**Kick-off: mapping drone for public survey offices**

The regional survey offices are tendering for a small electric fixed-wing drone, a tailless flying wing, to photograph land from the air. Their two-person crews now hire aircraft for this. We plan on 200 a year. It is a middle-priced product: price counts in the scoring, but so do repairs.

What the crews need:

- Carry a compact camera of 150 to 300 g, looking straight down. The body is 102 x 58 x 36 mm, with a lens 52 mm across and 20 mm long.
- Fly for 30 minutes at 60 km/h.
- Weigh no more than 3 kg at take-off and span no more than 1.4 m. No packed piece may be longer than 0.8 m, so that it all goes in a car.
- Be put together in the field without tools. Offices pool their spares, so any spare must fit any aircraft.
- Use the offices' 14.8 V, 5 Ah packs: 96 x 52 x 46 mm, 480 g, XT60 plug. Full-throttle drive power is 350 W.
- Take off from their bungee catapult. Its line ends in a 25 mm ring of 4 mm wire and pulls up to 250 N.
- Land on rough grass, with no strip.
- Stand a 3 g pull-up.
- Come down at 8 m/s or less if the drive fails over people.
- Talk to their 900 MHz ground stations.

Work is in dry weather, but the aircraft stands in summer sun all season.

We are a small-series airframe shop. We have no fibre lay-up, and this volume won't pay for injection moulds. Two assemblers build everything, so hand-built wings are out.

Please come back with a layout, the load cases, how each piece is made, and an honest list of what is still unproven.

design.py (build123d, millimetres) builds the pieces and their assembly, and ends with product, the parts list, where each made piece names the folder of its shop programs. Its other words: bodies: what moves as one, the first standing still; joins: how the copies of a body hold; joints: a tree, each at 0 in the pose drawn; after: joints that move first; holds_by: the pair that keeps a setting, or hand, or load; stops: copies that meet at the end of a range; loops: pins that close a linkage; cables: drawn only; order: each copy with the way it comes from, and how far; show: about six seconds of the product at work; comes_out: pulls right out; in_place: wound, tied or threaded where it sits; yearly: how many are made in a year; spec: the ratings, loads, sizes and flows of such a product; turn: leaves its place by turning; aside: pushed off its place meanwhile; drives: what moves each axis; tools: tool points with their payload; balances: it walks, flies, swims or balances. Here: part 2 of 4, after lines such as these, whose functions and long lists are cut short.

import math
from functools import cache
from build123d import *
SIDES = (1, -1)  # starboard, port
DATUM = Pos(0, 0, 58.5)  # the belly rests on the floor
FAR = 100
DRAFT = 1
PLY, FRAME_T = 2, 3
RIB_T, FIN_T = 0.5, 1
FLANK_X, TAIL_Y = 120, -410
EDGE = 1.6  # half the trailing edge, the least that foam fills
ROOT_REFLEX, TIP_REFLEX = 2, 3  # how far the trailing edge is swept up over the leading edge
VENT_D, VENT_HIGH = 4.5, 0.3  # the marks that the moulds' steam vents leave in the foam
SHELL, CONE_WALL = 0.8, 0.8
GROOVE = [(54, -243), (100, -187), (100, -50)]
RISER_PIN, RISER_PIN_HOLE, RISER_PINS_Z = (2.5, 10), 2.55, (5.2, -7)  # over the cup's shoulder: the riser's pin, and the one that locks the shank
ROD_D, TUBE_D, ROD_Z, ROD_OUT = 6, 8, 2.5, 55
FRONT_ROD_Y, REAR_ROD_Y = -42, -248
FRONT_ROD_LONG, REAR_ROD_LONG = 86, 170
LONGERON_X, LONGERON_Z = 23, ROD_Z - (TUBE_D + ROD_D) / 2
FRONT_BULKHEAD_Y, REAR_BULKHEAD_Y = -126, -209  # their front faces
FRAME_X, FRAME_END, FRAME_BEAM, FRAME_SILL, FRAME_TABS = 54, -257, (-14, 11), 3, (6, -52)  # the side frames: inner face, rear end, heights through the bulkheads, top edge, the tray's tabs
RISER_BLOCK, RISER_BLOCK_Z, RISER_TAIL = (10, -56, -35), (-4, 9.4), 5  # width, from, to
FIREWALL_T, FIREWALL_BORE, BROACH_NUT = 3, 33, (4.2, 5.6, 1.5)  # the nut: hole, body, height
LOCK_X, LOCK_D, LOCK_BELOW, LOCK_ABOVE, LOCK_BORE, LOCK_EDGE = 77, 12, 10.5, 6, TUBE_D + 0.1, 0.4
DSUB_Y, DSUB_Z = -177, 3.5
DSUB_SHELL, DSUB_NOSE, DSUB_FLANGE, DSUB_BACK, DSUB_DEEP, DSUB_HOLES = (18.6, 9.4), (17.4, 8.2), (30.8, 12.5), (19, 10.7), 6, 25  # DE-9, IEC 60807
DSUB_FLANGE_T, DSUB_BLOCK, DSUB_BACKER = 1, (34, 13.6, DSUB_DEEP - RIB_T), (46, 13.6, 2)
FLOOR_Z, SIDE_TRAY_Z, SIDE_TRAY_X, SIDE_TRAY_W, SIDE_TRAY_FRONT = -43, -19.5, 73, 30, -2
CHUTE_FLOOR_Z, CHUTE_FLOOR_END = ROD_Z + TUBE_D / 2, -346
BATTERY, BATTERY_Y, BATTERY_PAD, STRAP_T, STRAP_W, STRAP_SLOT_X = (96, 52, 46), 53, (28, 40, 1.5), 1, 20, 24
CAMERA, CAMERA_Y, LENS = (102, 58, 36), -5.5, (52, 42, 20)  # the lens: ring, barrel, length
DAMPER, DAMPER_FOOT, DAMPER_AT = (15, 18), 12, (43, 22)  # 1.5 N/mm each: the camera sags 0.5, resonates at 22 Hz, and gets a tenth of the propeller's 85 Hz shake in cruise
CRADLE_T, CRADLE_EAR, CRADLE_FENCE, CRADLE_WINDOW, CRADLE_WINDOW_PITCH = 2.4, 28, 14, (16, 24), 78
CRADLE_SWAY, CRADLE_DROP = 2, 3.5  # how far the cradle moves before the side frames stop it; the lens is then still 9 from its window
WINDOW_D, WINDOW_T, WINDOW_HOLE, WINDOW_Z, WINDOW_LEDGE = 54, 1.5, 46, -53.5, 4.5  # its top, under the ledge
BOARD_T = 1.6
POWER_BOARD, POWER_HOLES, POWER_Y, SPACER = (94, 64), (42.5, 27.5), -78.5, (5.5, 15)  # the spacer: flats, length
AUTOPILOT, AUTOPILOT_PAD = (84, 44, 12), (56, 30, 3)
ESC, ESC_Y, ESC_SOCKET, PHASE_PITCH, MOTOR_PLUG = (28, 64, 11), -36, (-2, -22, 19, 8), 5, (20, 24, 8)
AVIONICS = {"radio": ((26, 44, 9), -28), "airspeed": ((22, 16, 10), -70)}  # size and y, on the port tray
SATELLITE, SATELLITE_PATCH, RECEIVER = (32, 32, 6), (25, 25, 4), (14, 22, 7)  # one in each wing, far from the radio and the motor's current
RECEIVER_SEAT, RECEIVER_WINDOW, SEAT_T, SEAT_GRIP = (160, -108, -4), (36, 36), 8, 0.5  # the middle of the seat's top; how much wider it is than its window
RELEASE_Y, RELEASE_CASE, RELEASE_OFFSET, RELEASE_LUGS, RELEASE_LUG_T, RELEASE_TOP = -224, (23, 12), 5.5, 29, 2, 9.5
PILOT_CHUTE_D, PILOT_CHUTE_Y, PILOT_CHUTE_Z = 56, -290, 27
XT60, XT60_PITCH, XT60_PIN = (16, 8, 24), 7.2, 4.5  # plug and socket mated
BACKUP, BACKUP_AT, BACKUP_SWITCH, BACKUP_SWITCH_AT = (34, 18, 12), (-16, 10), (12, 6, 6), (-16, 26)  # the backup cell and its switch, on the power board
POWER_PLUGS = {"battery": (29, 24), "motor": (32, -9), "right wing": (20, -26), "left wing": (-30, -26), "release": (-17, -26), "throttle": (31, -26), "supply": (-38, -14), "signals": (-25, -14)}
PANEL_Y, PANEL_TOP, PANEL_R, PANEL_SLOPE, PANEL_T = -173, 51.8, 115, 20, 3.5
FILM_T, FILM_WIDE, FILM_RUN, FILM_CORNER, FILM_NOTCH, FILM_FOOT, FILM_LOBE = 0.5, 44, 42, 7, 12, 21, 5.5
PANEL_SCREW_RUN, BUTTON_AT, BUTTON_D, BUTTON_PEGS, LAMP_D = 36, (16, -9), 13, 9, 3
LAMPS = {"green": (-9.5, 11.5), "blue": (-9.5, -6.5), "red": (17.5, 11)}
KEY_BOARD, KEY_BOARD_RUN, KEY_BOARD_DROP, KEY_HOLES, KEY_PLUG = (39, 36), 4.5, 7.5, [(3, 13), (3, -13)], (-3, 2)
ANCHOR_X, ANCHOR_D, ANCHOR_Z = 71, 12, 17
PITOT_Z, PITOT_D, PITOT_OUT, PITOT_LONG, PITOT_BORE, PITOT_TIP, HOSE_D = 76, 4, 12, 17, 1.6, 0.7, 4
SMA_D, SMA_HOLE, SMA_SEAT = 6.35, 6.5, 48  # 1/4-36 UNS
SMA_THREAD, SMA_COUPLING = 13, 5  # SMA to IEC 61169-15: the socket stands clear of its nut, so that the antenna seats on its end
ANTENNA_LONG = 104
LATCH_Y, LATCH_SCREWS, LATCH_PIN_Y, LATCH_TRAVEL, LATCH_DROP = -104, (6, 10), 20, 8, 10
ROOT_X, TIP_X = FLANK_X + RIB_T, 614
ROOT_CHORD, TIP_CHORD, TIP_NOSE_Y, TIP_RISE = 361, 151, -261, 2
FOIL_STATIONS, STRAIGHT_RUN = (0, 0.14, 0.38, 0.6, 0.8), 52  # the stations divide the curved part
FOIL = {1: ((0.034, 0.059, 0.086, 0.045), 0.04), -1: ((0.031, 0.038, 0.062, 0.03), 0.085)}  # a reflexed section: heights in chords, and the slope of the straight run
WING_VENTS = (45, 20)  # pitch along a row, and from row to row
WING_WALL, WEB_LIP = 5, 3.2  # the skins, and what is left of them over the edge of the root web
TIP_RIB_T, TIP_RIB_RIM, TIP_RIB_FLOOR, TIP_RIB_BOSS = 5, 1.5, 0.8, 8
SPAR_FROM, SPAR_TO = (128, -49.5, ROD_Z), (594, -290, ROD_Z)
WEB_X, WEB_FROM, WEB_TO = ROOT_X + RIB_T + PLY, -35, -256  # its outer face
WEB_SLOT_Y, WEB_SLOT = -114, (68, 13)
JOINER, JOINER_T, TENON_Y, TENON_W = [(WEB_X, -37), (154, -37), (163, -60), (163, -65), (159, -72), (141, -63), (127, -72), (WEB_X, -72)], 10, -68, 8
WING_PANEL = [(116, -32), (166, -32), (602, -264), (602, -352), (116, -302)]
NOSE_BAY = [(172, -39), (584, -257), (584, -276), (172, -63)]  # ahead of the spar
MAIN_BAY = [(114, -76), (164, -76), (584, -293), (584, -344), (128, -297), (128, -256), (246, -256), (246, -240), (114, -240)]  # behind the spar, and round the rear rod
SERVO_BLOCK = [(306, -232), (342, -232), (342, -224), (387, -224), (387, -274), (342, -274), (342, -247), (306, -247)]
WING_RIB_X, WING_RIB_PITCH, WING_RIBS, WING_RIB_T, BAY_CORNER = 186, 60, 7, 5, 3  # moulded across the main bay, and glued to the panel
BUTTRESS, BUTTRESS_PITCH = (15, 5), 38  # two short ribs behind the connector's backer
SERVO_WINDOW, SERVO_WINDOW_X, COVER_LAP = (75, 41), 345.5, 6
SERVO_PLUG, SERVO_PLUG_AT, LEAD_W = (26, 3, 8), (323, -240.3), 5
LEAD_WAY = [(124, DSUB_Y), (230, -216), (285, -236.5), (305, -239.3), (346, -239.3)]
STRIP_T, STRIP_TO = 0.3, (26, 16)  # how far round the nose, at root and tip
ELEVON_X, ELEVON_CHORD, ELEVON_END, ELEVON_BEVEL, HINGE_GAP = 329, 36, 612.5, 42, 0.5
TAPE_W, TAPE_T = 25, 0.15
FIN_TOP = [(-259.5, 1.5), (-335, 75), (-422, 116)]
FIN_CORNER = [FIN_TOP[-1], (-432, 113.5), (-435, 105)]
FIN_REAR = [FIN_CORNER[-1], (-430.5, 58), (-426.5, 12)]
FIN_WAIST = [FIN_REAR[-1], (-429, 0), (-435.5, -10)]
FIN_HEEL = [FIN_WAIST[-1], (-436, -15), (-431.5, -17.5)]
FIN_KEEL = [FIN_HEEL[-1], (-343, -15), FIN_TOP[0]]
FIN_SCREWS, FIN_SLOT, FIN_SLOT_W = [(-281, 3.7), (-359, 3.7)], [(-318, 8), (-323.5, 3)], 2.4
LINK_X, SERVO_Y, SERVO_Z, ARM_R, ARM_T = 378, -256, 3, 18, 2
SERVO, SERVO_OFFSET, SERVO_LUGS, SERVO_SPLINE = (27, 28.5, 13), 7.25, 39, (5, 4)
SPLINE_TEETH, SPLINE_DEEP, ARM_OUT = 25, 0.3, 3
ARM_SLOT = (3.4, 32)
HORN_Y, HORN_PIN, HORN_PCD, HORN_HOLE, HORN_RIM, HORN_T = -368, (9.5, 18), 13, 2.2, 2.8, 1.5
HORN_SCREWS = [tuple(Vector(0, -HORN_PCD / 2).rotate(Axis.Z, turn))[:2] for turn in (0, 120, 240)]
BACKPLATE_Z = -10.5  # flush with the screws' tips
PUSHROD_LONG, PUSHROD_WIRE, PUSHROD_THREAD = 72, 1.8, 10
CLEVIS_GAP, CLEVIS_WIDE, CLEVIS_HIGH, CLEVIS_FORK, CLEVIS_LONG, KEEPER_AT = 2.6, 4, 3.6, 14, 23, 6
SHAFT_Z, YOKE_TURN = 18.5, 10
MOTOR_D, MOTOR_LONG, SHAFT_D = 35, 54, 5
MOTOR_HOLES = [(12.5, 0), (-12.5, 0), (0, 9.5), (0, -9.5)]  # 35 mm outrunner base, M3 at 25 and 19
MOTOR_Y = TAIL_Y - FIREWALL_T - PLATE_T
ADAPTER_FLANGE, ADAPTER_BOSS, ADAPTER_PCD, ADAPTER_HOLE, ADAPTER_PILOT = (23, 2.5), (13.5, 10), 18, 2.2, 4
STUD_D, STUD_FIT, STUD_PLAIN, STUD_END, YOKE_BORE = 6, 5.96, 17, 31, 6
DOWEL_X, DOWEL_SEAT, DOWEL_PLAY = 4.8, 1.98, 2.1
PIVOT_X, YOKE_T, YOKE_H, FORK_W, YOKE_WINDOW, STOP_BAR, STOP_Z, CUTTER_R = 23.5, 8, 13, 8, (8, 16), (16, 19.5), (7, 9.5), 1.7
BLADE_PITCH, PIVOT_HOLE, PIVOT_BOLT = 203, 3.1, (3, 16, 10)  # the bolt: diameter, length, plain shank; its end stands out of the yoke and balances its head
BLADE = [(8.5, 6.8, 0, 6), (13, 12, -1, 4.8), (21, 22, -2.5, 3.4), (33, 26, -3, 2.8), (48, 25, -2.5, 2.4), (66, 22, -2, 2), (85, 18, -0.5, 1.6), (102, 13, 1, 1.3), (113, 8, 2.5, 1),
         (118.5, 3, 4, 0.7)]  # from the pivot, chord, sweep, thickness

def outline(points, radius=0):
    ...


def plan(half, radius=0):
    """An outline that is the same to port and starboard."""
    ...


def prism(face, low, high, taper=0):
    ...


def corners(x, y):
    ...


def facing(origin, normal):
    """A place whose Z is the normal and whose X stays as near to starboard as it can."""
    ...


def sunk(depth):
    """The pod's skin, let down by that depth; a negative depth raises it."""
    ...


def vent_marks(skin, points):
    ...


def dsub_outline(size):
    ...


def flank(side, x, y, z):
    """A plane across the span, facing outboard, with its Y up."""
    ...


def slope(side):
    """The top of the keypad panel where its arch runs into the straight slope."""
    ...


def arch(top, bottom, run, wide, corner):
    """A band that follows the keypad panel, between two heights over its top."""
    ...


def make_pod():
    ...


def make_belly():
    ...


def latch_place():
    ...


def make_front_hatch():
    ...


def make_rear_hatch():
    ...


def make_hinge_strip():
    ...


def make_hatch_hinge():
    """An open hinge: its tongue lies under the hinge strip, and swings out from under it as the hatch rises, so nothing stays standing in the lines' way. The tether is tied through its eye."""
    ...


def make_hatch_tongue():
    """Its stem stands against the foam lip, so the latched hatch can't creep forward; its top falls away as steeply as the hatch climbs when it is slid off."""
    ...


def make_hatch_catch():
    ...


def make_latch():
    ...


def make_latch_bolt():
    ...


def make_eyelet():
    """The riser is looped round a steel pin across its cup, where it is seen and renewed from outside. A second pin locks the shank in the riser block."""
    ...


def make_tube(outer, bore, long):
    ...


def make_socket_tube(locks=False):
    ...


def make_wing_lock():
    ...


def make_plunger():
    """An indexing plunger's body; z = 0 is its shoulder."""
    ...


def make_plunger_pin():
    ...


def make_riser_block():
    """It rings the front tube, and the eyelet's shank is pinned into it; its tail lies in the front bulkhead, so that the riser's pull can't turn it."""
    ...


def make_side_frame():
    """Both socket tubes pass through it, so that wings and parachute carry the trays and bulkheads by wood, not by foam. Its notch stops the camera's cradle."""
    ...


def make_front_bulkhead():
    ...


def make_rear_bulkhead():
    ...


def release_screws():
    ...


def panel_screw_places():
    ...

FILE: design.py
def film_holes():
    """Down the starboard slope, across, and diameter."""
    return [(*BUTTON_AT, BUTTON_D + 0.8), *[(*at, LAMP_D + 0.4) for at in LAMPS.values()]]


def film_notch(wide, deep):
    """About its round end, open toward +X, with rounded corners at its mouth."""
    with BuildSketch() as sketch:
        Circle(wide / 2)
        add(outline([(0, -wide / 2), (deep, -wide / 2), (deep, -wide / 2 - FILM_LOBE - 1), (deep + 5, -wide / 2 - FILM_LOBE - 1),
                     (deep + 5, wide / 2 + FILM_LOBE + 1), (deep, wide / 2 + FILM_LOBE + 1), (deep, wide / 2), (0, wide / 2)]))
        fillet([v for v in sketch.vertices() if math.isclose(v.X, deep) and math.isclose(abs(v.Y), wide / 2)], FILM_LOBE)
    return sketch.face()


@cache
def make_keypad_film():
    with BuildPart() as part:
        add(arch(FILM_T, 0, FILM_RUN, FILM_WIDE, FILM_CORNER))
        add(prism(Pos(0, PANEL_Y) * Rot(0, 0, 90) * film_notch(FILM_FOOT, FILM_WIDE / 2), 0, FAR), mode=Mode.SUBTRACT)
        for side, place in zip(SIDES, panel_screw_places()):
            extrude(place * Rot(0, 0, 90 - 90 * side) * film_notch(FILM_NOTCH, FILM_RUN - PANEL_SCREW_RUN), 2, both=True, mode=Mode.SUBTRACT)
        for u, v, d in film_holes():
            with Locations(slope(1) * Pos(u, v, 1)):
                Hole(d / 2, 3)
    return part.part


@cache
def make_panel_anchor():
    seat = Pos(-ANCHOR_X, -PANEL_Y, -ANCHOR_Z) * panel_screw_places()[0] * Pos(0, 0, -PANEL_T - 0.08)
    with BuildPart() as part:
        Cylinder(ANCHOR_D / 2, 20, align=(Align.CENTER, Align.CENTER, Align.MIN))
        Cylinder(ANCHOR_D / 2 + 3, 1.8, align=(Align.CENTER, Align.CENTER, Align.MAX))
        split(bisect_by=Plane(seat), keep=Keep.BOTTOM)
        with Locations(seat):
            Hole(2, 6.5)
    return part.part


def make_pitot_tube():
    with BuildPart() as part:
        Cylinder(PITOT_D / 2, PITOT_LONG, align=(Align.CENTER, Align.CENTER, Align.MIN))
        chamfer(part.edges().sort_by(Axis.Z)[-1], PITOT_TIP)
        Cylinder(PITOT_BORE / 2, 3 * PITOT_LONG, mode=Mode.SUBTRACT)
    return part.part


def make_board(size, holes, d):
    with BuildPart() as part:
        with BuildSketch():
            RectangleRounded(*size, 2)
            with Locations(*holes):
                Circle(d / 2, mode=Mode.SUBTRACT)
        extrude(amount=BOARD_T)
    return part.part


def make_power_board():
    with BuildPart() as part:
        add(make_board(POWER_BOARD, corners(*POWER_HOLES), 3.2))
        with Locations(POWER_PLUGS["battery"]), GridLocations(XT60_PITCH, 0, 2, 1):
            Hole(XT60_PIN / 2)
    return part.part


def make_battery_plug():
    with BuildPart() as part:
        with BuildSketch():
            Rectangle(*XT60[:2])
        extrude(amount=XT60[2])
        chamfer(part.edges().filter_by(Axis.Z).group_by(Axis.X)[-1], 2.5)
        with GridLocations(XT60_PITCH, 0, 2, 1):
            Cylinder(XT60_PIN / 2 - 0.15, 3, align=(Align.CENTER, Align.CENTER, Align.MAX))
    return part.part


def make_keypad_board():
    with BuildPart() as part:
        add(make_board(KEY_BOARD, [(u - KEY_BOARD_RUN, v) for u, v in KEY_HOLES], 2.7))
        with Locations((BUTTON_AT[0] - KEY_BOARD_RUN, BUTTON_AT[1])), GridLocations(BUTTON_PEGS, 0, 2, 1):
            Hole(1)
    return part.part


def turned(*profile):
    """A round piece from radius and height pairs."""
    with BuildPart() as part:
        with BuildSketch(Plane.XZ):
            Polygon(*profile, align=None)
        revolve(axis=Axis.Z)
    return part.part


def make_start_button():
    with BuildPart() as part:
        Box(12, 12, 3.5, align=(Align.CENTER, Align.CENTER, Align.MIN))
        add(turned((0, 3.5), (3.5, 3.5), (3.5, 4.5), (BUTTON_D / 2, 4.5), (BUTTON_D / 2, KEY_BOARD_DROP + 0.7), (BUTTON_D / 2 - 1.5, KEY_BOARD_DROP + 1.1), (0, KEY_BOARD_DROP + 1.1)))
    return part.part


def make_light_pipe():
    return turned((0, -5.5), (LAMP_D / 2, -5.5), (LAMP_D / 2, 0.5), (1, 1), (0, 1))


def make_sma_socket():
    with BuildPart() as part:
        with BuildSketch():
            RegularPolygon(4, 6, major_radius=False)
        extrude(amount=-2)
        add(turned((0, -8), (1.6, -8), (1.6, 0), (SMA_D / 2, 0), (SMA_D / 2, SMA_THREAD), (2.3, SMA_THREAD), (2.3, SMA_THREAD - 2), (0, SMA_THREAD - 2)))
    return part.part


def make_antenna():
    return turned((SMA_D / 2, 0), (5, 0), (5.3, 1), (5.3, 8), (4.6, 9), (5.3, 10), (5.3, 24), (4.2, 32), (3, ANTENNA_LONG - 1.5), (2, ANTENNA_LONG), (0, ANTENNA_LONG), (0, SMA_COUPLING), (SMA_D / 2, SMA_COUPLING))


# Wings

def chord_line(x):
    """Leading edge y, trailing edge y and their heights at a place along the span."""
    f = (x - ROOT_X) / (TIP_X - ROOT_X)
    nose, rise = TIP_NOSE_Y * f, TIP_RISE * f
    return nose, nose - ROOT_CHORD - (TIP_CHORD - ROOT_CHORD) * f, rise, rise + ROOT_REFLEX + (TIP_REFLEX - ROOT_REFLEX) * f


def straight_run(x, y, way=1):
    """The point on the flat rear part of the upper (way 1) or lower surface."""
    _, tail, _, tail_z = chord_line(x)
    return Vector(x, y, tail_z + way * (EDGE + FOIL[way][1] * (y - tail)))


def nose_curve(x, way):
    nose, tail, nose_z, tail_z = chord_line(x)
    chord = nose - tail
    back = lambda f: nose - (chord - STRAIGHT_RUN) * f
    curved = [(x, back(f), nose_z + (tail_z - nose_z) * f + way * chord * h) for f, h in zip(FOIL_STATIONS, FOIL[way][0])]
    return Edge.make_bezier((x, nose, nose_z), *curved, *[straight_run(x, back(f), way) for f in (FOIL_STATIONS[-1], 1)])


def foil(x):
    upper, lower, tail = nose_curve(x, 1), nose_curve(x, -1), chord_line(x)[1]
    rear = [upper @ 1, straight_run(x, tail, 1), straight_run(x, tail, -1), lower @ 1]
    return Wire([upper, *[Edge.make_line(a, b) for a, b in zip(rear, rear[1:])], lower])


@cache
def wing_skin(inner=ROOT_X + RIB_T, outer=TIP_X - TIP_RIB_T):
    return Solid.make_loft([foil(inner), foil(outer)], ruled=True)


def hinge_point(x):
    return straight_run(x, chord_line(x)[1] + ELEVON_CHORD)


def handed(vector, side):
    return Vector(side * vector.X, vector.Y, vector.Z)


def hinge_place(side):
    """On top of the hinge line at the elevon's inner end; X runs along the hinge, to starboard."""
    start = hinge_point(ELEVON_X)
    along, aft = hinge_point(TIP_X) - start, straight_run(ELEVON_X, start.Y - 1) - start
    return Plane(handed(start, side), x_dir=handed(along, side) * side, z_dir=handed(aft.cross(along), side)).location


def elevon_bay():
    at = lambda x: (x, hinge_point(x).Y + HINGE_GAP)
    return prism(outline([at(ELEVON_X - 1), at(TIP_X + 5), (TIP_X + 5, -450), (ELEVON_X - 1, -450)]), -20, 30)


def channel(start, end, wide, roof):
    """A groove in the wing's underside."""
    a, b = Vector(*start[:2], 0), Vector(*end[:2], 0)
    with BuildPart() as part:
        with BuildSketch(Plane.XY.offset(roof)):
            with Locations((a + b) / 2):
                SlotCenterToCenter((b - a).length, wide, rotation=math.degrees(math.atan2(b.Y - a.Y, b.X - a.X)))
        extrude(amount=-30)
    return part.part


def rod_groove(start, end):
    """A round-topped groove from below for a rod or spar."""
    way = Vector(end) - Vector(start)
    with BuildPart() as part:
        with BuildSketch(Plane(start, x_dir=Vector(0, 0, 1).cross(way), z_dir=way)):
            with Locations((0, -12)):
                SlotCenterToCenter(24, ROD_D + 0.1, rotation=90)
        extrude(amount=way.length + 0.3)
    return part.part


def wing_vents():
    """Staggered rows along the trailing edge, between the edge strip and the hinge tape."""
    pitch, row = WING_VENTS
    for k in range(1, round(ROOT_CHORD / row)):
        for n in range(round((TIP_X - ROOT_X) / pitch)):
            x = ROOT_X + pitch * (n + 0.25 + k % 2 / 2)
            nose, tail, *_ = chord_line(x)
            y, taped = tail + row * k, (ELEVON_CHORD + TAPE_W / 2) * (x > ELEVON_X - VENT_D)
            if tail + taped + VENT_D < y < nose - STRIP_TO[0] - VENT_D and x < TIP_X - TIP_RIB_T - VENT_D and (abs(x - LINK_X) > 2 * VENT_D or abs(y - SERVO_Y) > ARM_SLOT[1]):
                yield x, y


SERVO_FACE_X = LINK_X - ARM_OUT
ROD_ENDS = [((ROOT_X, y, ROD_Z), (ROOT_X - ROD_OUT + long, y, ROD_Z)) for y, long in ((FRONT_ROD_Y, FRONT_ROD_LONG), (REAR_ROD_Y, REAR_ROD_LONG))]


def wing_cells():
    """The hollows in plan. No skin spans more than 61 between ribs, so a 10 N thumb pushes it in by about 1."""
    with BuildSketch() as sketch:
        add(outline(MAIN_BAY))
        add(outline(SERVO_BLOCK), mode=Mode.SUBTRACT)
        with Locations(*[(WING_RIB_X + WING_RIB_PITCH * k, 0) for k in range(WING_RIBS)]):
            Rectangle(WING_RIB_T, 2 * ROOT_CHORD, mode=Mode.SUBTRACT)
        add(outline(NOSE_BAY))
        fillet(sketch.vertices(), BAY_CORNER)
    return sketch.faces()


def web_groove():
    return prism(outline([(FLANK_X, WEB_FROM + 0.2), (WEB_X + 0.1, WEB_FROM + 0.2), (WEB_X + 0.1, WEB_TO - 0.2), (FLANK_X, WEB_TO - 0.2)]), -20, 25)


def raised_wing(height):
    return Pos(0, 0, height) * wing_skin(110, 620)


def wing_room():
    with BuildPart() as part:
        add([prism(cell, -12, 20, DRAFT) for cell in wing_cells()])
        with BuildSketch(Plane.XY.offset(20)):
            with Locations((WEB_X + DSUB_BACKER[2] - 0.1, DSUB_Y)), GridLocations(0, BUTTRESS_PITCH, 1, 2):
                RectangleRounded(BUTTRESS[0], BUTTRESS[1] + 1, 1.5, align=(Align.MIN, Align.CENTER))
        extrude(amount=-33, taper=DRAFT, mode=Mode.SUBTRACT)
        add(raised_wing(-WING_WALL), mode=Mode.INTERSECT)
    return part.part


def wing_seats():
    """Open from below: for the joiner, the rear rod, the spar, the leads and the servo, and the slot for its arm."""
    deep, long, thick = SERVO
    with BuildPart() as part:
        with BuildSketch(Plane.XY.offset(ROD_Z + JOINER_T / 2 + 0.1)):
            add(outline(JOINER))
            offset(amount=0.2, kind=Kind.INTERSECTION)
        extrude(amount=-30)
        add([rod_groove(*ROD_ENDS[1]), rod_groove(SPAR_FROM, SPAR_TO)])
        add([channel(start, end, LEAD_W, SERVO_Z + SERVO_PLUG[2] / 2) for start, end in zip(LEAD_WAY, LEAD_WAY[1:])])
        with BuildSketch(Plane.XY.offset(SERVO_Z + thick / 2)):
            with Locations((SERVO_FACE_X + 7, SERVO_Y + SERVO_OFFSET)):
                Rectangle(deep + 7.2, long + 0.4, align=(Align.MAX, Align.CENTER))
            with Locations((SERVO_FACE_X - 7, SERVO_Y + SERVO_OFFSET)):
                Rectangle(3, SERVO_LUGS + 0.6)
        extrude(amount=-30)
        with BuildSketch():
            with Locations((LINK_X, SERVO_Y)):
                SlotOverall(*ARM_SLOT[::-1], rotation=90)
        extrude(amount=30, both=True)
    return part.part


@cache
def make_right_wing():
    panel_rebate = prism(outline(WING_PANEL, 4), -30, 6) - raised_wing(WING_WALL)
    with BuildPart() as part:
        add(wing_skin())
        add(vent_marks(wing_skin(), wing_vents()))
        add([elevon_bay(), panel_rebate, wing_room(), web_groove() & raised_wing(-WEB_LIP), wing_seats()], mode=Mode.SUBTRACT)
    return part.part


WING_WINDOWS = {"servo": ((SERVO_WINDOW_X, SERVO_Y + SERVO_OFFSET), SERVO_WINDOW), "receiver": (RECEIVER_SEAT[:2], RECEIVER_WINDOW)}


def wing_window(name, lap=0):
    at, size = WING_WINDOWS[name]
    with BuildSketch() as sketch:
        with Locations(at):
            RectangleRounded(*[side + 2 * lap for side in size], 1 + lap)
    return sketch.face()


def film_cover(name):
    with BuildPart() as part:
        add(prism(wing_window(name, COVER_LAP), -20, 0))
        add(Pos(0, 0, -TAPE_T) * wing_skin(), mode=Mode.INTERSECT)
        add(wing_skin(), mode=Mode.SUBTRACT)
    return part.part


@cache
def make_right_servo_cover():
    return film_cover("servo")


@cache
def make_right_receiver_cover():
    return film_cover("receiver")


@cache
def make_right_wing_panel():
    """Its two ridges fill the grooves under the rear rod and the spar; toward the tip the spar lies in a shallow groove."""
    spar = lambda x: Vector(SPAR_FROM) + (Vector(SPAR_TO) - Vector(SPAR_FROM)) * ((x - SPAR_FROM[0]) / (SPAR_TO[0] - SPAR_FROM[0]))
    rod, bed = lambda x: Vector(x, REAR_ROD_Y), ROD_Z - ROD_D / 2 - 0.05
    with BuildPart() as part:
        with BuildPart(mode=Mode.PRIVATE) as hollow:
            add(raised_wing(WING_WALL))
            add(web_groove() & raised_wing(WEB_LIP))
            for start, end in ((spar(172), spar(480)), (rod(WEB_X + 4), rod(ROD_ENDS[1][1][0] - 4))):
                add(channel(tuple(start), tuple(end), ROD_D - 0.2, bed), mode=Mode.SUBTRACT)
            add(Pos(0, 0, bed) * mirrored(channel(tuple(spar(490)), SPAR_TO, ROD_D, 0), Plane.XY))
        with BuildSketch(Plane.XY.offset(-30)):
            add(outline(WING_PANEL, 4))
            offset(amount=-0.15)
            for name in WING_WINDOWS:
                add(wing_window(name), mode=Mode.SUBTRACT)
        extrude(amount=36)
        add(wing_skin(), mode=Mode.INTERSECT)
        add(hollow.part, mode=Mode.SUBTRACT)
    return part.part


@cache
def make_spar_joiner():
    """The spar and the front rod are glued into it side by side; its tenon hands the swept spar's twist to the root web. It is turned over for the port wing."""
    with BuildPart() as part:
        with BuildSketch():
            add(outline(JOINER))
            with Locations((WEB_X, TENON_Y)):
                Rectangle(PLY - 0.2, TENON_W, align=(Align.MAX, Align.CENTER))
        extrude(amount=JOINER_T / 2, both=True)
        for start, end in (ROD_ENDS[0], (SPAR_FROM, SPAR_TO)):
            way = Vector(end) - Vector(start)
            with BuildSketch(Plane(start[:2], z_dir=way)):
                Circle(ROD_D / 2 + 0.1)
            extrude(amount=way.length + 0.3, mode=Mode.SUBTRACT)
    return part.part


def foil_face(x):
    return Face(flank(1, x, 0, 0).to_local_coords(foil(x)))


@cache
def make_root_web():
    """It ties the joiner to the rear rod. The connector's flange lies in its window, between the root rib and the backer."""
    with BuildPart() as part:
        with BuildSketch():
            with Locations(((WEB_FROM + WEB_TO) / 2, 0)):
                Rectangle(WEB_FROM - WEB_TO, FAR)
            for way in SIDES:
                add(Pos(0, way * (WEB_LIP + 0.1)) * foil_face(WEB_X), mode=Mode.INTERSECT)
            with Locations((FRONT_ROD_Y, ROD_Z), (REAR_ROD_Y, ROD_Z)):
                Circle(ROD_D / 2 + 0.1, mode=Mode.SUBTRACT)
            with Locations((TENON_Y, ROD_Z)):
                Rectangle(TENON_W + 0.2, JOINER_T + 0.2, mode=Mode.SUBTRACT)
            with Locations((DSUB_Y, DSUB_Z)):
                Rectangle(*[size + 0.4 for size in DSUB_FLANGE], mode=Mode.SUBTRACT)
            with Locations((WEB_SLOT_Y, DSUB_Z)):
                SlotOverall(*WEB_SLOT, mode=Mode.SUBTRACT)
        extrude(amount=PLY, dir=(0, 0, 1))
    return part.part


@cache
def make_connector_backer():
    """Its boss reaches through the root web and bears on the socket's flange, with a peg in each of its holes. Its ends lap the web, and the wing's buttresses stand behind them."""
    boss = PLY - DSUB_FLANGE_T
    with BuildPart() as part:
        with BuildSketch():
            RectangleRounded(*DSUB_BACKER[:2], 1)
        extrude(amount=-DSUB_BACKER[2])
        with BuildSketch():
            RectangleRounded(*DSUB_FLANGE, 1)
        extrude(amount=boss)
        with Locations((0, 0, boss)), GridLocations(DSUB_HOLES, 0, 2, 1):
            Cylinder(1.35, DSUB_FLANGE_T - 0.2, align=(Align.CENTER, Align.CENTER, Align.MIN))
        with BuildSketch():
            Rectangle(DSUB_BACK[0] + 0.4, FAR)
        extrude(amount=boss, mode=Mode.SUBTRACT)
        extrude(dsub_outline([size + 0.4 for size in DSUB_BACK]), amount=PLY + 1, both=True, mode=Mode.SUBTRACT)
    return part.part


@cache
def make_receiver_seat():
    """A foam plug that is pushed into the panel's window, with the receiver taped on top; the film cover closes over it."""
    with BuildPart() as part:
        with BuildSketch():
            RectangleRounded(*[side + SEAT_GRIP for side in RECEIVER_WINDOW], 2)
        extrude(amount=-SEAT_T)
    return part.part


@cache
def make_right_tip_rib():
    front, rear = [y for y, _ in FIN_SCREWS]
    with BuildPart() as part:
        add(wing_skin(TIP_X - TIP_RIB_T, TIP_X))
        add(elevon_bay(), mode=Mode.SUBTRACT)
        with BuildSketch(flank(1, TIP_X, 0, 0)):
            with Locations(((front + rear) / 2, 0)):
                Rectangle(front - rear - TIP_RIB_BOSS, FAR)
            for way in SIDES:
                add(Pos(0, way * TIP_RIB_RIM) * foil_face(TIP_X), mode=Mode.INTERSECT)
        extrude(amount=TIP_RIB_FLOOR - TIP_RIB_T, dir=(1, 0, 0), mode=Mode.SUBTRACT)  # the fin covers this pocket
        with Locations(*[flank(1, TIP_X, y, z).location for y, z in FIN_SCREWS]):
            Hole(2, TIP_RIB_T + 1)
    return part.part


@cache
def make_right_edge_strip():
    sections = []
    for x, reach in zip((ROOT_X + RIB_T, TIP_X - TIP_RIB_T), STRIP_TO):
        inner, outer = [], []
        for way, steps in ((1, range(8, 0, -1)), (-1, range(9))):
            curve = nose_curve(x, way)
            for k in steps:
                t = reach / curve.length * k * (k + 4) / 96
                point, tangent = curve.position_at(t), curve.tangent_at(t)
                inner.append(point)
                outer.append(point + Vector(0, tangent.Z, -tangent.Y) * way * STRIP_T)
        curves = [Edge.make_spline(row, parameters=list(range(17))) for row in (inner, outer)]
        sections.append(Wire([curves[0], Edge.make_line(inner[-1], outer[-1]), curves[1], Edge.make_line(outer[0], inner[0])]))
    with BuildPart() as part:
        add(Solid.make_loft(sections, ruled=True))
    return part.part


def mirrored(piece, about=Plane.YZ):
    with BuildPart() as part:
        add(piece)
        mirror(about=about, mode=Mode.REPLACE)
    return part.part


def make_left_wing():
    return mirrored(make_right_wing())


def make_left_wing_panel():
    return mirrored(make_right_wing_panel())


def make_left_servo_cover():
    return mirrored(make_right_servo_cover())


def make_left_receiver_cover():
    return mirrored(make_right_receiver_cover())


def make_left_tip_rib():
    return mirrored(make_right_tip_rib())


def make_left_edge_strip():
    return mirrored(make_right_edge_strip())


def rib(hole, connector):
    """Both kinds are routed to the same centres, and set the pitch of rods or tubes and the connector's place between them."""
    with BuildPart() as part:
        with BuildSketch():
            add(foil_face(ROOT_X))
            with Locations((FRONT_ROD_Y, ROD_Z), (REAR_ROD_Y, ROD_Z)):
                Circle(hole / 2 + 0.03, mode=Mode.SUBTRACT)
            with Locations((DSUB_Y, DSUB_Z)):
                add(dsub_outline([size + 0.1 for size in connector]), mode=Mode.SUBTRACT)
        extrude(amount=RIB_T, dir=(0, 0, 1))
    return part.part


@cache
def make_root_rib():
    return rib(ROD_D, DSUB_NOSE)


@cache
def make_flank_rib():
    return rib(TUBE_D, DSUB_SHELL)


@cache
def make_connector_block():
    with BuildPart() as part:
        with BuildSketch():
            RectangleRounded(*DSUB_BLOCK[:2], 1)
            add(dsub_outline([size + 0.4 for size in DSUB_SHELL]), mode=Mode.SUBTRACT)
            with GridLocations(DSUB_HOLES, 0, 2, 1):
                Circle(1.15, mode=Mode.SUBTRACT)
        extrude(amount=DSUB_BLOCK[2])
    return part.part

@cache
def make_fin():
    with BuildPart() as part:
        with BuildSketch():
            with BuildLine():
                for arc in (FIN_TOP, FIN_CORNER, FIN_REAR, FIN_WAIST, FIN_HEEL, FIN_KEEL):
                    ThreePointArc(*arc)
            make_face()
            with Locations(*FIN_SCREWS):
                Circle(1.6, mode=Mode.SUBTRACT)
            a, b = map(Vector, FIN_SLOT)
            SlotCenterPoint((a + b) / 2, a, FIN_SLOT_W, mode=Mode.SUBTRACT)
        extrude(amount=FIN_T, dir=(0, 0, 1))
    return part.part


@cache
def make_dsub(plug):
    """The flange's face is z = 0; the pod has the plug, the wing the socket."""
    pins = [((k - 2) * 2.77, 1.42) for k in range(5)] + [((k - 1.5) * 2.77, -1.42) for k in range(4)]
    with BuildPart() as part:
        with BuildSketch():
            RectangleRounded(*DSUB_FLANGE, 1)
            with GridLocations(DSUB_HOLES, 0, 2, 1):
                Circle(1.55, mode=Mode.SUBTRACT)
        extrude(amount=-DSUB_FLANGE_T)
        extrude(dsub_outline(DSUB_BACK), amount=-5)
        with Locations(*[(x, y, -6.5) for x, y in pins]):
            Cylinder(0.8, 3)
        mating = dsub_outline([size + 0.2 * plug for size in DSUB_NOSE])
        extrude(dsub_outline(DSUB_SHELL) if plug else mating, amount=DSUB_DEEP)
        if plug:
            extrude(mating, amount=DSUB_DEEP, mode=Mode.SUBTRACT)
        with BuildSketch(Plane.XY.offset(0 if plug else 1.5)):
            with Locations(*pins):
                Circle(0.5 if plug else 0.55)
        extrude(amount=5, mode=Mode.ADD if plug else Mode.SUBTRACT)
    return part.part


# Elevons and their linkage

def elevon_section():
    """Across the hinge: y forward of the hinge line, z over the top face."""
    local = lambda point: tuple((hinge_place(1).inverse() * Pos(point)).position)[1:]
    tail = chord_line(ELEVON_X)[1]
    (y0, _), (y1, z1), (y2, z2) = local(straight_run(ELEVON_X, tail)), local(straight_run(ELEVON_X, tail, -1)), local(straight_run(ELEVON_X, tail + ELEVON_CHORD, -1))
    rate, bevel, land = (z2 - z1) / (y2 - y1), 1 / math.tan(math.radians(ELEVON_BEVEL)), 0.8
    y = (-land + bevel * HINGE_GAP - z1 + rate * y1) / (rate - bevel)
    return [(-HINGE_GAP, 0), (y0, 0), (y0, z1), (y, z1 + rate * (y - y1)), (-HINGE_GAP, -land)]


HINGE_SWEEP = math.degrees(math.atan2(chord_line(ROOT_X)[1] - chord_line(TIP_X)[1], TIP_X - ROOT_X))
ELEVON_LONG = round((hinge_point(ELEVON_END) - hinge_point(ELEVON_X)).length)


def horn_place(side):
    normal = Plane(hinge_place(side)).z_dir
    return facing(handed(straight_run(LINK_X - side * normal.X * HORN_PIN[1], HORN_Y), side), normal)


def horn_holes(side):
    return [(hinge_place(side).inverse() * horn_place(side) * Pos(x, y)).position for x, y in HORN_SCREWS]


def horn_base(more=0):
    with BuildSketch() as sketch:
        add(outline(HORN_SCREWS))
        offset(amount=HORN_RIM + more)
    return sketch.face()


def hinge_band(side, front, rear):
    """In the hinge's plane: a band as long as the elevon, with ends that lie fore and aft."""
    lean = math.tan(math.radians(HINGE_SWEEP))
    return outline([(side * (x - y * lean), y) for x, y in ((0, front), (ELEVON_LONG, front), (ELEVON_LONG, rear), (0, rear))])


def make_elevon(side):
    with BuildPart() as part:
        with BuildSketch(Plane.YZ):
            add(outline(elevon_section()))
        extrude(amount=2 * ELEVON_LONG, both=True)
        add(prism(hinge_band(side, 5, -50), -20, 5), mode=Mode.INTERSECT)
        with Locations(*horn_holes(side)):
            Hole(HORN_HOLE / 2)
    return part.part


def make_right_elevon():
    return make_elevon(1)


def make_left_elevon():
    return make_elevon(-1)


@cache
def make_hinge_tape():
    with BuildPart() as part:
        with BuildSketch():
            add(hinge_band(1, TAPE_W / 2, -TAPE_W / 2))
            with Locations((hinge_place(1).inverse() * horn_place(1)).position):
                add(horn_base(0.3), rotation=HINGE_SWEEP, mode=Mode.SUBTRACT)
        extrude(amount=TAPE_T)
    return part.part


@cache
def make_horn():
    y, z = HORN_PIN
    with BuildPart() as part:
        with BuildSketch():
            add(horn_base())
            with Locations(*HORN_SCREWS):
                Circle(HORN_HOLE / 2, mode=Mode.SUBTRACT)
        extrude(amount=HORN_T)
        add(turned((0, HORN_T), (4.2, HORN_T), (2, 8), (1.5, 8), (1.5, z - 5), (2.4, z - 5), (2.4, z + 3), (1.5, z + 3), (1.5, z + 5), (0, z + 5)))
        with BuildSketch(Plane.YZ):
            with Locations((y / 2 + 1, z)):
                SlotCenterToCenter(y - 2, 4.6)
            with Locations(HORN_PIN):
                Circle(0.85, mode=Mode.SUBTRACT)
        extrude(amount=ARM_T / 2, both=True)
    return part.part


@cache
def make_backplate():
    under = lambda y: tuple((horn_place(1).inverse() * Pos(straight_run(LINK_X, HORN_Y + y, -1) - Vector(0, 0, 0.15))).position)[1:]
    with BuildPart() as part:
        with BuildSketch(Plane.YZ):
            a, b = under(-HORN_PCD), under(HORN_PCD)
            add(outline([a, (a[0], BACKPLATE_Z), (b[0], BACKPLATE_Z), b]))
        extrude(amount=HORN_PCD, both=True)
        add(prism(horn_base(), BACKPLATE_Z, 0), mode=Mode.INTERSECT)
        with Locations(*HORN_SCREWS):
            Hole(1, 12)
    return part.part


def servo_place(side):
    """On the output axis at the case's face; Z points outboard, Y forward."""
    return Pos(side * SERVO_FACE_X, SERVO_Y, SERVO_Z) * Rot(0, side * 90, 0)


@cache
def make_servo():
    deep, long, thick = SERVO
    with BuildPart() as part:
        with Locations((0, SERVO_OFFSET, 0)):
            Box(thick, long, deep, align=(Align.CENTER, Align.CENTER, Align.MAX))
            fillet(part.edges().filter_by(Axis.Z), 1.2)
            with Locations((0, 0, -7)):
                Box(thick - 2, SERVO_LUGS, 2)
        Hole(SERVO_SPLINE[0] / 2 + 0.03, 6)
    return part.part


def spline():
    """The 25-tooth output spline of a hobby servo."""
    radius = lambda k: SERVO_SPLINE[0] / 2 - SPLINE_DEEP * (k % 2)
    return outline([tuple(Vector(0, radius(k)).rotate(Axis.Z, 180 * k / SPLINE_TEETH))[:2] for k in range(2 * SPLINE_TEETH)])


@cache
def make_servo_shaft():
    d, out = SERVO_SPLINE
    with BuildPart() as part:
        Cylinder(d / 2, 5.9, align=(Align.CENTER, Align.CENTER, Align.MAX))
        extrude(spline(), amount=out)
        with Locations((0, 0, out)):
            Hole(1, out + 2)
    return part.part


@cache
def make_servo_arm():
    with BuildPart() as part:
        with BuildSketch():
            Circle(4.2)
            Polygon((-3.2, 0), (3.2, 0), (2.2, ARM_R), (-2.2, ARM_R), align=None)
            with Locations((0, ARM_R)):
                Circle(2.2)
            with Locations((0, ARM_R), (0, ARM_R - 4), (0, ARM_R - 8)):
                Circle(0.85, mode=Mode.SUBTRACT)
        extrude(amount=ARM_T / 2, both=True)
        Cylinder(4.2, 2.6, align=(Align.CENTER, Align.CENTER, Align.MAX))
        extrude(spline(), amount=5, both=True, mode=Mode.SUBTRACT)
    return part.part


def link_pins(side):
    return Vector(side * LINK_X, SERVO_Y, SERVO_Z + ARM_R), (horn_place(side) * Pos(0, *HORN_PIN)).position


def clevis_places(side):
    a, b = link_pins(side)
    return facing(a, b - a), facing(b, a - b)


@cache
def make_clevis():
    with BuildPart() as part:
        with BuildSketch(Plane.YZ):
            with Locations((0, CLEVIS_FORK / 2)):
                SlotCenterToCenter(CLEVIS_FORK, CLEVIS_HIGH, rotation=90)
            Circle(0.75, mode=Mode.SUBTRACT)
        extrude(amount=CLEVIS_WIDE / 2, both=True)
        add(turned((0, CLEVIS_FORK), (1.65, CLEVIS_FORK), (1.65, CLEVIS_LONG), (0, CLEVIS_LONG)))
        Box(CLEVIS_GAP, 10, 2 * (CLEVIS_FORK - 2), mode=Mode.SUBTRACT)
        with Locations((0, 0, CLEVIS_LONG)):
            Hole(1, 12)
    return part.part


@cache
def make_keeper():
    with BuildPart() as part:
        Cylinder(3.3, 4.5, align=(Align.CENTER, Align.CENTER, Align.MIN))
        fillet(part.edges().filter_by(GeomType.CIRCLE), 0.5)
        Box(CLEVIS_WIDE, CLEVIS_HIGH, 20, mode=Mode.SUBTRACT)
    return part.part


@cache
def make_pushrod():
    end, run = PUSHROD_LONG, PUSHROD_THREAD
    return turned((0, 0), (1, 0), (1, run), (PUSHROD_WIRE / 2, run), (PUSHROD_WIRE / 2, end - run), (1, end - run), (1, end), (0, end))


# Motor and propeller: drawn about the shaft, Z pointing aft

def aft(y, turn=0):
    return Pos(0, y, SHAFT_Z) * Rot(90, 0, 0) * Rot(0, 0, -turn)


MOTOR_BEARINGS = [(14, 5, 0.6), (11, 4, 35.5), (11, 4, 40)]  # outside, width, place


def make_motor_stator():
    with BuildPart() as part:
        add(turned((7, 0), (16, 0), (MOTOR_D / 2, 1.5), (MOTOR_D / 2, 7), (8, 7), (8, 12), (6.8, 12), (6.8, 44), (5.5, 44), (5.5, 35.5), (4, 35.5), (4, 5.6), (7, 5.6)))
        with BuildSketch(Plane.XY.offset(14)):
            Circle(14.2)
            Circle(6.8, mode=Mode.SUBTRACT)
            with PolarLocations(12, 12):
                Rectangle(6, 1.4, mode=Mode.SUBTRACT)
        extrude(amount=32)
        with Locations(*MOTOR_HOLES):
            Cylinder(1.5, 12, mode=Mode.SUBTRACT)
        with PolarLocations(12, 4, 45):
            Cylinder(2.5, 14, mode=Mode.SUBTRACT)
    return part.part


def adapter_holes():
    return [(ADAPTER_PCD / 2 * math.cos(a), ADAPTER_PCD / 2 * math.sin(a)) for a in map(math.radians, (45, 135, 225, 315))]


def make_motor_rotor():
    with BuildPart() as part:
        add(turned((0, -1.4), (4, -1.4), (4, -0.6), (3.2, -0.6), (3.2, 0.55), (SHAFT_D / 2, 0.55), (SHAFT_D / 2, 44.05), (3.5, 44.05), (5, 49), (14.5, 49), (14.5, 7.6),
                   (MOTOR_D / 2, 7.6), (MOTOR_D / 2, 50), (13, MOTOR_LONG), (SHAFT_D / 2 - 0.02, MOTOR_LONG), (SHAFT_D / 2 - 0.02, MOTOR_LONG + 3), (0, MOTOR_LONG + 3)))
        with BuildSketch(Plane.XY.offset(48)):
            with PolarLocations(13, 4):
                SlotOverall(12, 6, rotation=90)
        extrude(amount=7, mode=Mode.SUBTRACT)
        with Locations(*[(x, y, MOTOR_LONG) for x, y in adapter_holes()]):
            Hole(1, 5)
    return part.part


@cache
def make_ring(outer, bore, thick):
    return turned((bore / 2, 0), (outer / 2, 0), (outer / 2, thick), (bore / 2, thick))


def adapter_profile():
    (flange, thick), (boss, high) = ADAPTER_FLANGE, ADAPTER_BOSS
    return [(flange / 2, 0), (flange / 2, thick - 0.3), (flange / 2 - 0.3, thick), (boss / 2, thick), (boss / 2, high - 0.3), (boss / 2 - 0.3, high),
            (STUD_FIT / 2, high), (STUD_FIT / 2, STUD_PLAIN - 0.5), (STUD_D / 2, STUD_PLAIN), (STUD_D / 2, STUD_END - 0.7), (STUD_D / 2 - 0.7, STUD_END)]


def make_adapter():
    with BuildPart() as part:
        add(turned((0, 0), *adapter_profile(), (0, STUD_END)))
        Cylinder(SHAFT_D / 2, 2 * ADAPTER_PILOT, mode=Mode.SUBTRACT)
        with Locations(*adapter_holes()):
            Cylinder(ADAPTER_HOLE / 2, 2 * ADAPTER_FLANGE[1], mode=Mode.SUBTRACT)
        with Locations((DOWEL_X, 0)):
            Cylinder(DOWEL_SEAT / 2, 2 * ADAPTER_BOSS[1], mode=Mode.SUBTRACT)
    return part.part


def yoke_profile():
    with BuildSketch() as sketch:
        with Locations((0, YOKE_T / 2)):
            SlotCenterToCenter(2 * PIVOT_X, YOKE_T)
        with Locations(*[(side * sum(STOP_BAR) / 2, STOP_Z[1]) for side in SIDES]):
            Rectangle(STOP_BAR[1] - STOP_BAR[0], 3, align=(Align.CENTER, Align.MAX))
    return sketch.face()


def make_yoke():
    with BuildPart() as part:
        extrude(Plane.XZ * yoke_profile(), YOKE_H / 2, both=True)
        for low, (inner, outer) in ((STOP_Z[1], YOKE_WINDOW), (STOP_Z[1], (STOP_BAR[1], 40)), (STOP_Z[0], (YOKE_WINDOW[0], 40))):
            with BuildSketch():
                with Locations(*[(side * (inner + outer) / 2, 0) for side in SIDES]):
                    RectangleRounded(outer - inner, FORK_W, CUTTER_R)
            extrude(amount=low, mode=Mode.SUBTRACT)
        with Locations((0, 0, YOKE_T)):
            Hole(YOKE_BORE / 2)
            with Locations((DOWEL_X, 0)):
                Hole(DOWEL_PLAY / 2)
        with Locations(*[Pos(side * PIVOT_X, 0, YOKE_T / 2) * Rot(-90, 0, 0) for side in SIDES]):
            Cylinder(PIVOT_BOLT[0] / 2, 2 * YOKE_H, mode=Mode.SUBTRACT)  # tapped in the far cheek
            Cylinder(PIVOT_HOLE / 2, YOKE_H, align=(Align.CENTER, Align.CENTER, Align.MIN), mode=Mode.SUBTRACT)
    return part.part


def blade_section(along, chord, sweep, thick):
    angle = math.degrees(math.atan(BLADE_PITCH / (2 * math.pi * (along + PIVOT_X)))) * min(1, (along - 6) / 12)
    back, face = [(-0.5, 0), (-0.5, -0.7), (0.2, -0.75), (0.5, -0.35), (0.5, 0)], [(0.5, 0), (0.5, 0.25), (0.2, 0.45), (-0.5, 0.65), (-0.5, 0)]
    return Wire([Edge.make_bezier(*[(Rot(angle, 0, 0) * Pos(along, sweep + chord * u, thick * v)).position for u, v in curve]) for curve in (back, face)])


@cache
def make_blade():
    """About its pivot: X outward, Y along the pivot. The 8 mm root suits standard folding yokes."""
    half, heel, root = YOKE_T / 2 - 0.02, STOP_Z[0] - YOKE_T / 2 - 0.02, BLADE[0][0]
    with BuildPart() as part:
        with BuildSketch(Plane.XZ):
            Circle(half - 0.1)
            Polygon((1.5, -half + 0.4), (root, -half + 0.4), (root, half), (2, half), (0, 0), align=None)
            Polygon((0, heel), (-6.8, heel), (-6.8, 0.5), (0, -3), align=None)
            Circle(1.55, mode=Mode.SUBTRACT)
        extrude(amount=FORK_W / 2 - 0.1, both=True)
        for side in SIDES:
            with BuildSketch(Plane.YZ.offset(1)):
                add(outline([(side * 2, half + 0.2), (side * 4.2, half + 0.2), (side * 4.2, half - 2)]))
            extrude(amount=root, dir=(1, 0, 0), mode=Mode.SUBTRACT)
        add(Solid.make_loft([blade_section(*row) for row in BLADE]))
    return part.part


# Payload and bought electronics

def make_unit(size, radius, sockets=()):
    """A cased unit standing on z = 0, with its sockets as (x, y, long, wide) on top."""
    with BuildPart() as part:
        with BuildSketch():
            RectangleRounded(*size[:2], radius)
        extrude(amount=size[2])
        fillet(part.edges().group_by(Axis.Z)[-1], radius / 2)
        for x, y, long, wide in sockets:
            with Locations((x, y, size[2])):
                Box(long, wide, 5, mode=Mode.SUBTRACT)
    return part.part


def make_battery_strap():
    """Over the battery, in under it, and through the tray's two slots."""
    x, bottom = BATTERY[0] / 2, BATTERY_PAD[2]
    half = lambda t: [(x + t, bottom + BATTERY[2] + t), (x + t, bottom - t), (STRAP_SLOT_X + t - STRAP_T / 2, bottom - t), (STRAP_SLOT_X + t - STRAP_T / 2, -PLY - t)]
    with BuildPart() as part:
        with BuildSketch(Plane.XZ):
            add(plan(half(STRAP_T), 1))
            add(plan(half(0)), mode=Mode.SUBTRACT)
        extrude(amount=STRAP_W / 2, both=True)
    return part.part


def make_backup_switch():
    with BuildPart() as part:
        add(make_unit(BACKUP_SWITCH, 0.5))
        with Locations((-2.5, 0, BACKUP_SWITCH[2])):
            Box(4, 3, 5, align=(Align.CENTER, Align.CENTER, Align.MIN))
    return part.part


def make_satellite_receiver():
    """The patch antenna is on top, and looks at the sky through the foam."""
    with BuildPart() as part:
        add(make_unit(SATELLITE, 4))
        with Locations((0, 0, SATELLITE[2])):
            Box(*SATELLITE_PATCH, align=(Align.CENTER, Align.CENTER, Align.MIN))
    return part.part


@cache
def make_damper():
    """A thin-walled silicone ball between two feet, as the camera's weight leaves it."""
    (ball, high), foot, wall, neck = DAMPER, 1.2, 1, 4.2
    with BuildPart() as part:
        with BuildSketch(Plane.XZ):
            with BuildLine():
                for t in (0, wall):
                    ThreePointArc((neck - 1.5 * t, foot), (ball / 2 - t, high / 2), (neck - 1.5 * t, high - foot))
                for end, root in ((0, foot), (high, high - foot)):
                    Polyline((neck - 1.5 * wall, root), (neck - 1.5 * wall, end), (DAMPER_FOOT / 2, end), (DAMPER_FOOT / 2, root), (neck, root))
            make_face()
        revolve(axis=Axis.Z)
    return part.part


def make_camera_strap():
    """Its two halves are bonded to the cradle's fences, and close over the camera."""
    wide = CAMERA[0] + 2 * CRADLE_T + 0.6
    with BuildPart() as part:
        with BuildSketch(Plane.XZ):
            RectangleRounded(wide + 2 * STRAP_T, 2 * (CAMERA[2] + STRAP_T), 8 + STRAP_T)
            RectangleRounded(wide, 2 * CAMERA[2], 8, mode=Mode.SUBTRACT)
        extrude(amount=STRAP_W / 2, both=True)
        split(bisect_by=Plane.XY.offset(2))
    return part.part


def make_camera():
    ring, barrel, long = LENS
    with BuildPart() as part:
        Box(*CAMERA, align=(Align.CENTER, Align.CENTER, Align.MIN))
        fillet(part.edges().filter_by(Axis.Y), 6)
        add(turned((0, 0), (ring / 2, 0), (ring / 2, -long / 2), (barrel / 2, -long / 2), (barrel / 2, -long), (14, -long), (14, 2 - long), (0, 2 - long)))
    return part.part


def make_camera_cradle():
    """The lens locates the camera in its bore, and two fences keep it square. The ears lie in the side frames' notches."""
    with BuildPart() as part:
        with BuildSketch():
            RectangleRounded(2 * (FRAME_X - CRADLE_SWAY), CAMERA[1], 2)
            Rectangle(2 * (FRAME_X + FRAME_T), CRADLE_EAR)
            Circle(LENS[0] / 2 + 0.3, mode=Mode.SUBTRACT)
            with GridLocations(CRADLE_WINDOW_PITCH, 0, 2, 1):
                RectangleRounded(*CRADLE_WINDOW, 4, mode=Mode.SUBTRACT)
        extrude(amount=-CRADLE_T)
        with BuildSketch():
            with GridLocations(CAMERA[0] + CRADLE_T + 0.6, 0, 2, 1):
                Rectangle(CRADLE_T, CRADLE_EAR)
        extrude(amount=CRADLE_FENCE)
    return part.part


def make_window():
    return turned((0, 0), (WINDOW_D / 2, 0), (WINDOW_D / 2, WINDOW_T), (0, WINDOW_T))


def make_parachute():
    with BuildPart() as part:
        for y, wide, high in ((-252, 98, 32), (-338, 66, 32)):
            with BuildSketch(Plane.XZ.offset(-y)):
                with BuildLine():
                    Polyline((-wide / 2, high * 0.6), (-wide / 2, 0), (wide / 2, 0), (wide / 2, high * 0.6))
                    ThreePointArc((wide / 2, high * 0.6), (0, high + 3), (-wide / 2, high * 0.6))
                make_face()
        loft()
        with Locations((0, PILOT_CHUTE_Y, PILOT_CHUTE_Z - CHUTE_FLOOR_Z - PLY)):
            Cylinder(PILOT_CHUTE_D / 2 + 0.5, 30, align=(Align.CENTER, Align.CENTER, Align.MIN), mode=Mode.SUBTRACT)
    return part.part


def make_pilot_chute():
    """As the shut hatch holds it, with 10 N in its spring. Let go, it throws the hatch off, takes it clear over the stopped propeller and draws the canopy out."""
    with BuildPart() as part:
        with Locations((0, PILOT_CHUTE_Y, PILOT_CHUTE_Z)):
            Cylinder(PILOT_CHUTE_D / 2, 30, align=(Align.CENTER, Align.CENTER, Align.MIN))
        add(sunk(SHELL - 0.2), mode=Mode.INTERSECT)
    return part.part


def make_release_servo():
    """About its output axis; z = 0 is the underside of its lugs."""
    with BuildPart() as part:
        with Locations((-RELEASE_OFFSET, 0, -15)):
            Box(*RELEASE_CASE, 21, align=(Align.CENTER, Align.CENTER, Align.MIN))
        with BuildSketch():
            with Locations((-RELEASE_OFFSET, 0)):
                Rectangle(RELEASE_LUGS + 4.5, RELEASE_CASE[1])
            with Locations(*release_screws()):
                Circle(1.15, mode=Mode.SUBTRACT)
        extrude(amount=RELEASE_LUG_T)
        Cylinder(5.8, RELEASE_TOP, align=(Align.CENTER, Align.CENTER, Align.MIN))
        with Locations((0, 0, RELEASE_TOP)):
            Hole(SERVO_SPLINE[0] / 2 + 0.03, 6)
    return part.part


# Standard fasteners

@cache
def make_screw(d, long, head, high, dome=False, socket=0):
    with BuildPart() as part:
        top = [(head / 2, high * 0.25), (head * 0.4, high * 0.7), (head * 0.27, high)] if dome else [(head / 2, high - 0.2), (head / 2 - 0.2, high)]
        add(turned((0, -long), (d / 2 - 0.3, -long), (d / 2, 0.3 - long), (d / 2, 0), (head / 2, 0), *top, (0, high)))
        if socket:
            with BuildSketch(Plane.XY.offset(high)):
                RegularPolygon(socket / 2, 6, major_radius=False)
            extrude(amount=-0.6 * high, mode=Mode.SUBTRACT)
        else:
            with Locations((0, 0, high)), PolarLocations(0, 2, angular_range=180):
                Box(head / 2, d / 4, high, mode=Mode.SUBTRACT)
    return part.part


def make_button_screw(d, long):
    return make_screw(d, long, *{2.5: (4.7, 1.4), 3: (5.7, 1.65), 4: (7.6, 2.2)}[d], True, {2.5: 1.5, 3: 2, 4: 2.5}[d])


def make_pan_screw(long):
    return make_screw(2, long, 4, 1.6, True)


@cache
def make_nut(d, flats, high, collar=0):
    with BuildPart() as part:
        with BuildSketch():
            RegularPolygon(flats / 2, 6, major_radius=False)
        extrude(amount=high)
        if collar:
            with Locations((0, 0, high)):
                Cone(0.47 * flats, 0.4 * flats, collar - high, align=(Align.CENTER, Align.CENTER, Align.MIN))
        Cylinder(d / 2, 4 * high, mode=Mode.SUBTRACT)
    return part.part


def make_broach_nut():
    hole, body, high = BROACH_NUT
    return turned((1.5, -high), (hole / 2, -high), (hole / 2, 0), (body / 2, 0), (body / 2, high), (1.5, high))


@cache
def make_pin(d, long):
    return turned((0, 0), (0.4 * d, 0), (d / 2, d / 10), (d / 2, long - d / 10), (0.4 * d, long), (0, long))


@cache
def make_insert(d):
    return turned((d / 2, 0), (d / 2, -4), (d / 2 + 0.5, -4), (d / 2 + 0.5, 0))


# Places

FLIP = Rot(180, 0, 0)
SPAR_LONG = round((Vector(SPAR_TO) - Vector(SPAR_FROM)).length)
LONGERON_LONG = FRONT_BULKHEAD_Y - TAIL_Y + FIREWALL_T
SIDE_TRAY_TOP = SIDE_TRAY_Z + PLY
PAYLOAD_TOP = FLOOR_Z + PLY
CAMERA_AT = Pos(0, CAMERA_Y, PAYLOAD_TOP + DAMPER[1] + CRADLE_T)
POWER_AT = Pos(0, POWER_Y, PAYLOAD_TOP + SPACER[1])
AUTOPILOT_AT = Pos(0, FRONT_BULKHEAD_Y + AUTOPILOT_PAD[2]) * Rot(-90, 0, 0)
ESC_AT = Pos(SIDE_TRAY_X, ESC_Y, SIDE_TRAY_TOP)
MOTOR_PLUG_AT = Pos(0, CHUTE_FLOOR_END, CHUTE_FLOOR_Z) * FLIP
EYELETS_AT = [Pos(side * GROOVE[-1][0], GROOVE[-1][1], RISER_BLOCK_Z[1]) for side in SIDES]
RECEIVERS_AT = [Pos(handed(Vector(RECEIVER_SEAT), side)) for side in SIDES]
PLUNGERS_AT = [Pos(side * LOCK_X, REAR_ROD_Y, ROD_Z - LOCK_BELOW) for side in SIDES]
POD_PLUGS_AT = [flank(side, ROOT_X - DSUB_DEEP, DSUB_Y, DSUB_Z).location for side in SIDES]
AVIONICS_AT = {name: Pos(-SIDE_TRAY_X, y, SIDE_TRAY_TOP) for name, (_, y) in AVIONICS.items()}
RELEASE_AT = Pos(0, RELEASE_Y, CHUTE_FLOOR_Z + PLY)
RELEASE_SHAFT_AT = RELEASE_AT * Pos(0, 0, RELEASE_TOP) * Rot(0, 0, 180)
ARMS_AT = [*[flank(side, LINK_X, SERVO_Y, SERVO_Z).location for side in SIDES], RELEASE_SHAFT_AT * Pos(0, 0, ARM_OUT)]
ROTOR_AT = aft(MOTOR_Y, YOKE_TURN)
ADAPTER_AT = ROTOR_AT * Pos(0, 0, MOTOR_LONG)
YOKE_AT = ADAPTER_AT * Pos(0, 0, ADAPTER_BOSS[1])
BLADES_AT = [YOKE_AT * Rot(0, 0, turn) * Pos(PIVOT_X, 0, YOKE_T / 2) for turn in (0, 180)]
PIVOTS_AT = [YOKE_AT * Pos(side * PIVOT_X, 0, YOKE_T / 2) * Rot(-90, 0, 0) for side in SIDES]
KEYS_AT = slope(1) * Pos(0, 0, -KEY_BOARD_DROP)
FIN_SCREWS_AT = [flank(side, TIP_X, y, z).location for side in SIDES for y, z in FIN_SCREWS]
CLEVISES_AT = [place for side in SIDES for place in clevis_places(side)]


def across(x, y=0, z=0):
    """A flat piece drawn in its side view, with its underside at x."""
    return flank(1, x, y, z).location


def pushrod_place(side):
    a, b = link_pins(side)
    return facing(a, b - a) * Pos(0, 0, ((b - a).length - PUSHROD_LONG) / 2)


if __name__ == "__main__":
    m3x6, m3x8 = make_button_screw(3, 6), make_button_screw(3, 8)
    m3_insert, tapping_screw, light_pipe = make_insert(3), make_screw(2.2, 6.5, 4.2, 1.8, True), make_light_pipe()
    assembly = Compound(children=[
        DATUM * make_pod(),  # Pod-1
        DATUM * make_belly(),  # Belly-1
        DATUM * make_front_hatch(),  # Front hatch-1
        DATUM * make_hatch_tongue(),  # Hatch tongue-1
        DATUM * latch_place() * make_latch(),  # Latch-1
        DATUM * latch_place() * make_latch_bolt(),  # Latch bolt-1
        *[DATUM * latch_place() * Pos(x, y, SHELL + 0.42) * make_pan_screw(6) for x, y in corners(*LATCH_SCREWS)],  # Latch screw
        DATUM * make_rear_hatch(),  # Rear hatch-1
        DATUM * make_hatch_catch(),  # Hatch catch-1
        DATUM * make_hinge_strip(),  # Hinge strip-1
        DATUM * make_hatch_hinge(),  # Hatch hinge-1
        *[DATUM * place * make_eyelet() for place in EYELETS_AT],  # Riser eyelet
        *[DATUM * place * across(-RISER_PIN[1] / 2, 0, z) * make_pin(*RISER_PIN) for place in EYELETS_AT for z in RISER_PINS_Z],  # Riser pin
        *[DATUM * Pos(side * GROOVE[-1][0], 0) * make_riser_block() for side in SIDES],  # Riser block
        DATUM * across(-ROOT_X, FRONT_ROD_Y, ROD_Z) * make_socket_tube(),  # Front socket tube-1
        DATUM * across(-ROOT_X, REAR_ROD_Y, ROD_Z) * make_socket_tube(locks=True),  # Rear socket tube-1
        *[DATUM * Pos(side * LOCK_X, REAR_ROD_Y, ROD_Z) * make_wing_lock() for side in SIDES],  # Wing lock
        *[DATUM * place * make_plunger() for place in PLUNGERS_AT],  # Plunger
        *[DATUM * place * make_plunger_pin() for place in PLUNGERS_AT],  # Plunger pin
        *[DATUM * Pos(side * LONGERON_X, TAIL_Y - FIREWALL_T, LONGERON_Z) * Rot(-90, 0, 0) * make_tube(ROD_D, 4.5, LONGERON_LONG) for side in SIDES],  # Longeron
        DATUM * Pos(0, FRONT_BULKHEAD_Y) * Rot(90, 0, 0) * make_front_bulkhead(),  # Front bulkhead-1
        DATUM * Pos(0, REAR_BULKHEAD_Y) * Rot(90, 0, 0) * make_rear_bulkhead(),  # Rear bulkhead-1
        *[DATUM * across(x) * make_side_frame() for x in (FRAME_X, -FRAME_X - FRAME_T)],  # Side frame
